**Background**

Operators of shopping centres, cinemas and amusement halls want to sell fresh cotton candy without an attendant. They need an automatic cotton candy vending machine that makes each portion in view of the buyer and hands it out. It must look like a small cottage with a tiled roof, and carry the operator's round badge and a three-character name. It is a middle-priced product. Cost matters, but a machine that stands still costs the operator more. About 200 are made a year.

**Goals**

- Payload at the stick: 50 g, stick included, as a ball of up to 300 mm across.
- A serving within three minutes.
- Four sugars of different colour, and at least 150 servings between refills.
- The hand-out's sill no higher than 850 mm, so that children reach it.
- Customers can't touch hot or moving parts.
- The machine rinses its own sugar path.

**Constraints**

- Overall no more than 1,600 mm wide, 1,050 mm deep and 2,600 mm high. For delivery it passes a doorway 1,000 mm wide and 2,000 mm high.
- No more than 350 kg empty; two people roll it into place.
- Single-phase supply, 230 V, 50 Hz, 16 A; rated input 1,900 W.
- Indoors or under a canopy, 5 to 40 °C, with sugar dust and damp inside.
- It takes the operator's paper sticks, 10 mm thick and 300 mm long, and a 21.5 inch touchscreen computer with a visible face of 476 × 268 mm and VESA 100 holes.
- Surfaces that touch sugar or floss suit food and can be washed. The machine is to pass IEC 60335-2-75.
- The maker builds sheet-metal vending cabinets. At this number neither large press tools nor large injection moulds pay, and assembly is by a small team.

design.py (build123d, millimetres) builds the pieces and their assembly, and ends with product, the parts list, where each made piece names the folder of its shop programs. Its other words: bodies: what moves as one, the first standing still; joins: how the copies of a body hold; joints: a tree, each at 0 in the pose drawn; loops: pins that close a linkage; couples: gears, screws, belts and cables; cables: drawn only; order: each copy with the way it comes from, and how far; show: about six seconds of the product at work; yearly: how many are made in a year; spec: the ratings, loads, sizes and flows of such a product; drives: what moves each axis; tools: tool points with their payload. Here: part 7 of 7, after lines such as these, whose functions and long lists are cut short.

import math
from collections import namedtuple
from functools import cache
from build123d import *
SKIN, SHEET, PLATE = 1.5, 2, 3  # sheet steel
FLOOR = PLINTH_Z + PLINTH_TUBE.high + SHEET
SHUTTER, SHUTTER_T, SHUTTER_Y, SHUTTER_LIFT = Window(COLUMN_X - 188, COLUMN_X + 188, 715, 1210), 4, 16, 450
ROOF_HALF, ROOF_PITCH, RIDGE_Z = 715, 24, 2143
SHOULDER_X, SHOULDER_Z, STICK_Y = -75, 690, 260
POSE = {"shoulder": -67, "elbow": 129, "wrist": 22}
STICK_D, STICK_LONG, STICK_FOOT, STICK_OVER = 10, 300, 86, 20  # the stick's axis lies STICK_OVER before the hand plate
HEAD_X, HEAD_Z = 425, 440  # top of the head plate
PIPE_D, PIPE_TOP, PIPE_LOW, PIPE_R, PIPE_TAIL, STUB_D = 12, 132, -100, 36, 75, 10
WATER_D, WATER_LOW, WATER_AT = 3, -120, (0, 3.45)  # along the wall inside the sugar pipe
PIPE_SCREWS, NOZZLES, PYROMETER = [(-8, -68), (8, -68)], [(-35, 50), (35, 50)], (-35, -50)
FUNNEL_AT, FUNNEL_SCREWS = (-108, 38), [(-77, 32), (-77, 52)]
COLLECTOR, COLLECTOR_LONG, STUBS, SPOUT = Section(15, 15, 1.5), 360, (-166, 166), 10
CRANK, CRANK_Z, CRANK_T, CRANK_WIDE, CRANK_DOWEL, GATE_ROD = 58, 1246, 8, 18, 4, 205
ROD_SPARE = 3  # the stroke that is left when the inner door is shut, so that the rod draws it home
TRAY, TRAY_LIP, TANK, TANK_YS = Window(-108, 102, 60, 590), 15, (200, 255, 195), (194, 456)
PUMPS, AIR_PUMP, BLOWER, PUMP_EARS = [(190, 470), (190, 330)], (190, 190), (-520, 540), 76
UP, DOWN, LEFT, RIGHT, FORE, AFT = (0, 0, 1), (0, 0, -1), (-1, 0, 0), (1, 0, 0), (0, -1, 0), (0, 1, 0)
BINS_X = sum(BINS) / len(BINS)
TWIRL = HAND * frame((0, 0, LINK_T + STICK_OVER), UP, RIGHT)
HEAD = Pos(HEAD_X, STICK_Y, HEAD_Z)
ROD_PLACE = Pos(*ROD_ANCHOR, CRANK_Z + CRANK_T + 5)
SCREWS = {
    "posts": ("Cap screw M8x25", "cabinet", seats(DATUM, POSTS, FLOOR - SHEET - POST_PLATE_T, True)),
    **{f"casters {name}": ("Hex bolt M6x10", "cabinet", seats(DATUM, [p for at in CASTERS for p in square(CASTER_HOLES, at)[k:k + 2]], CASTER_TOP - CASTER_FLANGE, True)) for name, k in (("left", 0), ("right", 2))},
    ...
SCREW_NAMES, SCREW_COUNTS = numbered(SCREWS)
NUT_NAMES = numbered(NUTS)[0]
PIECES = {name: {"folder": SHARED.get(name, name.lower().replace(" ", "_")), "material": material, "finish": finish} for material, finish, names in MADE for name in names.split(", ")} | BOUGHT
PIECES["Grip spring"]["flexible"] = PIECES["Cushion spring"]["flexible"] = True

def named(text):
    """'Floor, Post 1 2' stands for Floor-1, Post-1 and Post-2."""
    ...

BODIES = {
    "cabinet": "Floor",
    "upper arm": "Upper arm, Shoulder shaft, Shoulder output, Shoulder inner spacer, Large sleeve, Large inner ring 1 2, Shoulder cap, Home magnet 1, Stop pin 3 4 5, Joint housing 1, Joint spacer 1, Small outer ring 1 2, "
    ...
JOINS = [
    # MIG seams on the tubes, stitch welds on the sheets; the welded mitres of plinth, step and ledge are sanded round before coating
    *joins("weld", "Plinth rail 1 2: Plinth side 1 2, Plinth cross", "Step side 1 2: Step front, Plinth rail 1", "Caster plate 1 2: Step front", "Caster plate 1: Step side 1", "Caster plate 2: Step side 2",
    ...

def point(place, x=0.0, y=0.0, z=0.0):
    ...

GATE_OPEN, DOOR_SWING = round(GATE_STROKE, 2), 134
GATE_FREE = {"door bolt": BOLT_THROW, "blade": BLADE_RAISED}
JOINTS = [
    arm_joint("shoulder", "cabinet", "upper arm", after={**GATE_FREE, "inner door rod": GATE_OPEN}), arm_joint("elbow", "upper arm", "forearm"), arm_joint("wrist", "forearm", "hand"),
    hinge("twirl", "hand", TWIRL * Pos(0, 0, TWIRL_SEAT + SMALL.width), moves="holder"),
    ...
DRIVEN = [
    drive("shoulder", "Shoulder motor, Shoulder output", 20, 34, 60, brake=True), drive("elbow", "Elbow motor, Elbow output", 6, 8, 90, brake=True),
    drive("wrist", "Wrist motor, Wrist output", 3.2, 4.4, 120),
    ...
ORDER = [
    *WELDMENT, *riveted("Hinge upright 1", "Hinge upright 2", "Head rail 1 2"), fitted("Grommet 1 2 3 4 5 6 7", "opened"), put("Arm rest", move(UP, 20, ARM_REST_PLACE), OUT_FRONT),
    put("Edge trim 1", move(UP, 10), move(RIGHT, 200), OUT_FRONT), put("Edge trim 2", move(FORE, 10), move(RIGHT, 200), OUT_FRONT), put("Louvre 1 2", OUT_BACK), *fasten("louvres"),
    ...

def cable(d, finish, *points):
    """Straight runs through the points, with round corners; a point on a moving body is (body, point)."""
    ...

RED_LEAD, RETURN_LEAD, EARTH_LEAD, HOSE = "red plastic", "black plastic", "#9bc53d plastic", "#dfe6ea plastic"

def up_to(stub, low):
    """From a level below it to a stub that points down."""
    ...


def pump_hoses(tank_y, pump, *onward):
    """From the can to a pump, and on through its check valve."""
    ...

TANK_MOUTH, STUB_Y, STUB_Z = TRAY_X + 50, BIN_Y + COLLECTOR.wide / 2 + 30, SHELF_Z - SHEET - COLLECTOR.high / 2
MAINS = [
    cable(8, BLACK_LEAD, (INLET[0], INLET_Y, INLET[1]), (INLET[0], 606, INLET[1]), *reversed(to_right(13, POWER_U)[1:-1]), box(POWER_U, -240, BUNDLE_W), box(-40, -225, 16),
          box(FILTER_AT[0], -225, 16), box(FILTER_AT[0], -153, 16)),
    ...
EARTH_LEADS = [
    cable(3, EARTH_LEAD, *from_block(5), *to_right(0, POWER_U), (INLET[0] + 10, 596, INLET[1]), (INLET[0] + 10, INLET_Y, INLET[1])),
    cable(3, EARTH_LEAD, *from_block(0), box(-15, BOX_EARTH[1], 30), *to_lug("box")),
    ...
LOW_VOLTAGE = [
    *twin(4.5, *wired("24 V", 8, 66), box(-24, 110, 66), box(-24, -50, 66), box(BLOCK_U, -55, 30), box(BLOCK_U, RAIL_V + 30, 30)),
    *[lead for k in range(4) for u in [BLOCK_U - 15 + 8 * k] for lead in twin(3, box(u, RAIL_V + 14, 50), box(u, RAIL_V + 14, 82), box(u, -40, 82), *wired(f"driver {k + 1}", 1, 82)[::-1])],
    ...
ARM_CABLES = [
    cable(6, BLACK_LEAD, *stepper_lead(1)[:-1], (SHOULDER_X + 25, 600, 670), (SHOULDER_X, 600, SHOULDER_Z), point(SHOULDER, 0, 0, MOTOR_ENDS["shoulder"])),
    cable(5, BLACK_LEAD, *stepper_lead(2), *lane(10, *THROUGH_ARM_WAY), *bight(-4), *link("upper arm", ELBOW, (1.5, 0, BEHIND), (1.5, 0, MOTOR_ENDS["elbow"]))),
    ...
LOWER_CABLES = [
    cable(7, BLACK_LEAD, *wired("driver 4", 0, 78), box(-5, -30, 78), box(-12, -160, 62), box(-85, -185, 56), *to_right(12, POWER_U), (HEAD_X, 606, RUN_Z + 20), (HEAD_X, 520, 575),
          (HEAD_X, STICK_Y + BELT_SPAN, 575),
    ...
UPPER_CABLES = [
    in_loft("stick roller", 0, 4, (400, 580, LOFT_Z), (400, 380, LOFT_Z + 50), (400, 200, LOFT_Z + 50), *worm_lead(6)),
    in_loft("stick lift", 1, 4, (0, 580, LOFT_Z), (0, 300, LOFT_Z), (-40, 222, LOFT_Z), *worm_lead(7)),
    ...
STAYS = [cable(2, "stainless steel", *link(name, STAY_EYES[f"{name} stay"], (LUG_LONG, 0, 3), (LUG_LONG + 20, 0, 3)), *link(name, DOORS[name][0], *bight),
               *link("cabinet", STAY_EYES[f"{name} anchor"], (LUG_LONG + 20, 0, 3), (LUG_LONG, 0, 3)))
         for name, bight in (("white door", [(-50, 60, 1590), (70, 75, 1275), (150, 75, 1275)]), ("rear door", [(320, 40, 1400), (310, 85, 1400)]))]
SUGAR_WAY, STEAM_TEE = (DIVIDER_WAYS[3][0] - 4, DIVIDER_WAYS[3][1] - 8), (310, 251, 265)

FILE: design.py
HOSES = [
    cable(13, HOSE, (BLOWER[0] - 22, BLOWER[1] - 44, FLOOR + 68), (BLOWER[0] - 22, BLOWER[1] - 110, FLOOR + 68), (BINS_X + STUBS[0], STUB_Y + 80, STUB_Z), (BINS_X + STUBS[0], STUB_Y, STUB_Z)),
    cable(13, HOSE, (BINS_X + STUBS[1], STUB_Y, STUB_Z), (BINS_X + STUBS[1], STUB_Y + 110, STUB_Z), (BINS_X + STUBS[1] - 30, *SUGAR_WAY), (HEAD_X + 15, *SUGAR_WAY),
          (HEAD_X, 440, HEAD_Z + PIPE_LOW), (HEAD_X, STICK_Y + PIPE_TAIL, HEAD_Z + PIPE_LOW)),
    *pump_hoses(TANK_YS[0], PUMPS[1], STEAM_TEE), *pump_hoses(TANK_YS[0] + 6, PUMPS[0], *up_to(point(HEAD, *NOZZLES[1], -20), 305)),
    cable(5, HOSE, STEAM_TEE, *up_to(point(HEAD, *WATER_AT, WATER_LOW), STEAM_TEE[2])),  # silicone of 2.5 bore, which grips the water tube
    cable(6, HOSE, (390, 337, 305), point(HEAD, *NOZZLES[0], -90), point(HEAD, *NOZZLES[0], -20)),  # a tee in the rinse line
    cable(6, HOSE, (AIR_PUMP[0] + 10, AIR_PUMP[1] - 64, FLOOR + 30), (AIR_PUMP[0] + 10, AIR_PUMP[1] - 95, FLOOR + 30), (STEAM_TEE[0], AIR_PUMP[1] - 95, STEAM_TEE[2]),
          STEAM_TEE),  # a reducing tee in the steam line, which it blows dry
    cable(10, HOSE, point(HEAD, *FUNNEL_AT, SHEET - 45), point(HEAD, *FUNNEL_AT, -80), (170, TANK_YS[1] - 20, 338), (TANK_MOUTH, TANK_YS[1], 326), (TANK_MOUTH, TANK_YS[1], 290)),
]


def arm_at(shoulder, elbow, wrist):
    return {name: angle - POSE[name] for name, angle in zip(POSE, (shoulder, elbow, wrist))}


# Wind the floss over the head, crease two petals, raise the blade, carry the 300 mm ball through the inner door to the clip, come back, bolt the inner door, park the arm and open the pickup door.
SHAPING = arm_at(-46, 108, -22)
PARKED = arm_at(-9, 133, -129)  # without power the hand sinks 6 degrees to its stop, clear of everything
WAY_TO_CLIP = [arm_at(-31, 130, 0), arm_at(-9, 133, 17), arm_at(92, 124, -84), arm_at(127, 103, -129)]
SHOW = [
    {"move": {**arm_at(-46, 108, -37), "head": 360, "sugar roller 1": 180}, "light": True, "seconds": 0.6},
    {"move": {**arm_at(-30, 88, -53), "head": 1440, "twirl": 720}, "seconds": 0.8},
    {"move": {**SHAPING, "head": 2520, "twirl": 1440}, "seconds": 0.8},
    *[{"move": step, "seconds": 0.25} for step in ({"blade": 60}, {"blade": 15}, {"twirl": 1500}, {"blade": 60})],
    {"move": {**GATE_FREE, "stick roller": -360}, "seconds": 0.4},
    {"move": {"inner door rod": GATE_OPEN}, "seconds": 0.4},
    *[{"move": pose, "seconds": seconds} for pose, seconds in zip(WAY_TO_CLIP, (0.3, 0.3, 0.5, 0.3))],
    {"move": arm_at(136, 83, -128), "seconds": 0.3},
    *[{"move": pose, "seconds": seconds} for pose, seconds in zip([*WAY_TO_CLIP[::-1], SHAPING], (0.2, 0.2, 0.3, 0.2, 0.2))],
    {"move": {"inner door rod": 0}, "seconds": 0.4},
    {"move": {"door bolt": 0}, "seconds": 0.1},
    {"move": PARKED, "seconds": 0.4},
    {"move": {"pickup door": SHUTTER_LIFT, "stick lift": 90}, "seconds": 0.7},
]

product = {
    "name": "Automatic cotton candy vending machine",
    "yearly": 200,
    "pieces": PIECES,
    "bodies": {body: named(text) + [name for label, (_, owner, _) in SCREWS.items() if owner == body != "cabinet" for name in SCREW_NAMES[label] + NUT_NAMES.get(label, [])]
               for body, text in BODIES.items()},
    "joins": JOINS,
    "joints": JOINTS,
    "loops": [{"between": ["push rod", "inner door"], "at": point(ROD_PLACE, 0, GATE_ROD + ROD_SPARE), "axis": UP}],
    "couples": [{"follows": "head rotor", "drive": "head", "between": ["Motor pulley-1", "Spindle pulley-1"], "belt": "Belt-1"}],
    "drives": DRIVEN,
    "tools": [{"on": "Stick holder-1", "at": point(TWIRL, 0, 0, STICK_FOOT + STICK_LONG - 75), "payload_kg": 0.05}],
    "order": ORDER,
    "cables": MAINS + EARTH_LEADS + LOW_VOLTAGE + ARM_CABLES + LOWER_CABLES + UPPER_CABLES + STAYS + HOSES,
    "show": SHOW,
    "spec": {"size": [2 * ROOF_HALF, None, None], "grams": 300000, "volts": 230, "watts": 1900, "hot": {"Head hub-1": 240, "Head cup-1": 190},
             "flows": [{"of": "air", "bar": 0.05, "in": point(HEAD, 0, PIPE_TAIL - 2, PIPE_LOW), "out": point(HEAD, 0, -1.5, PIPE_TOP - 2), "bore": 7}]},
}
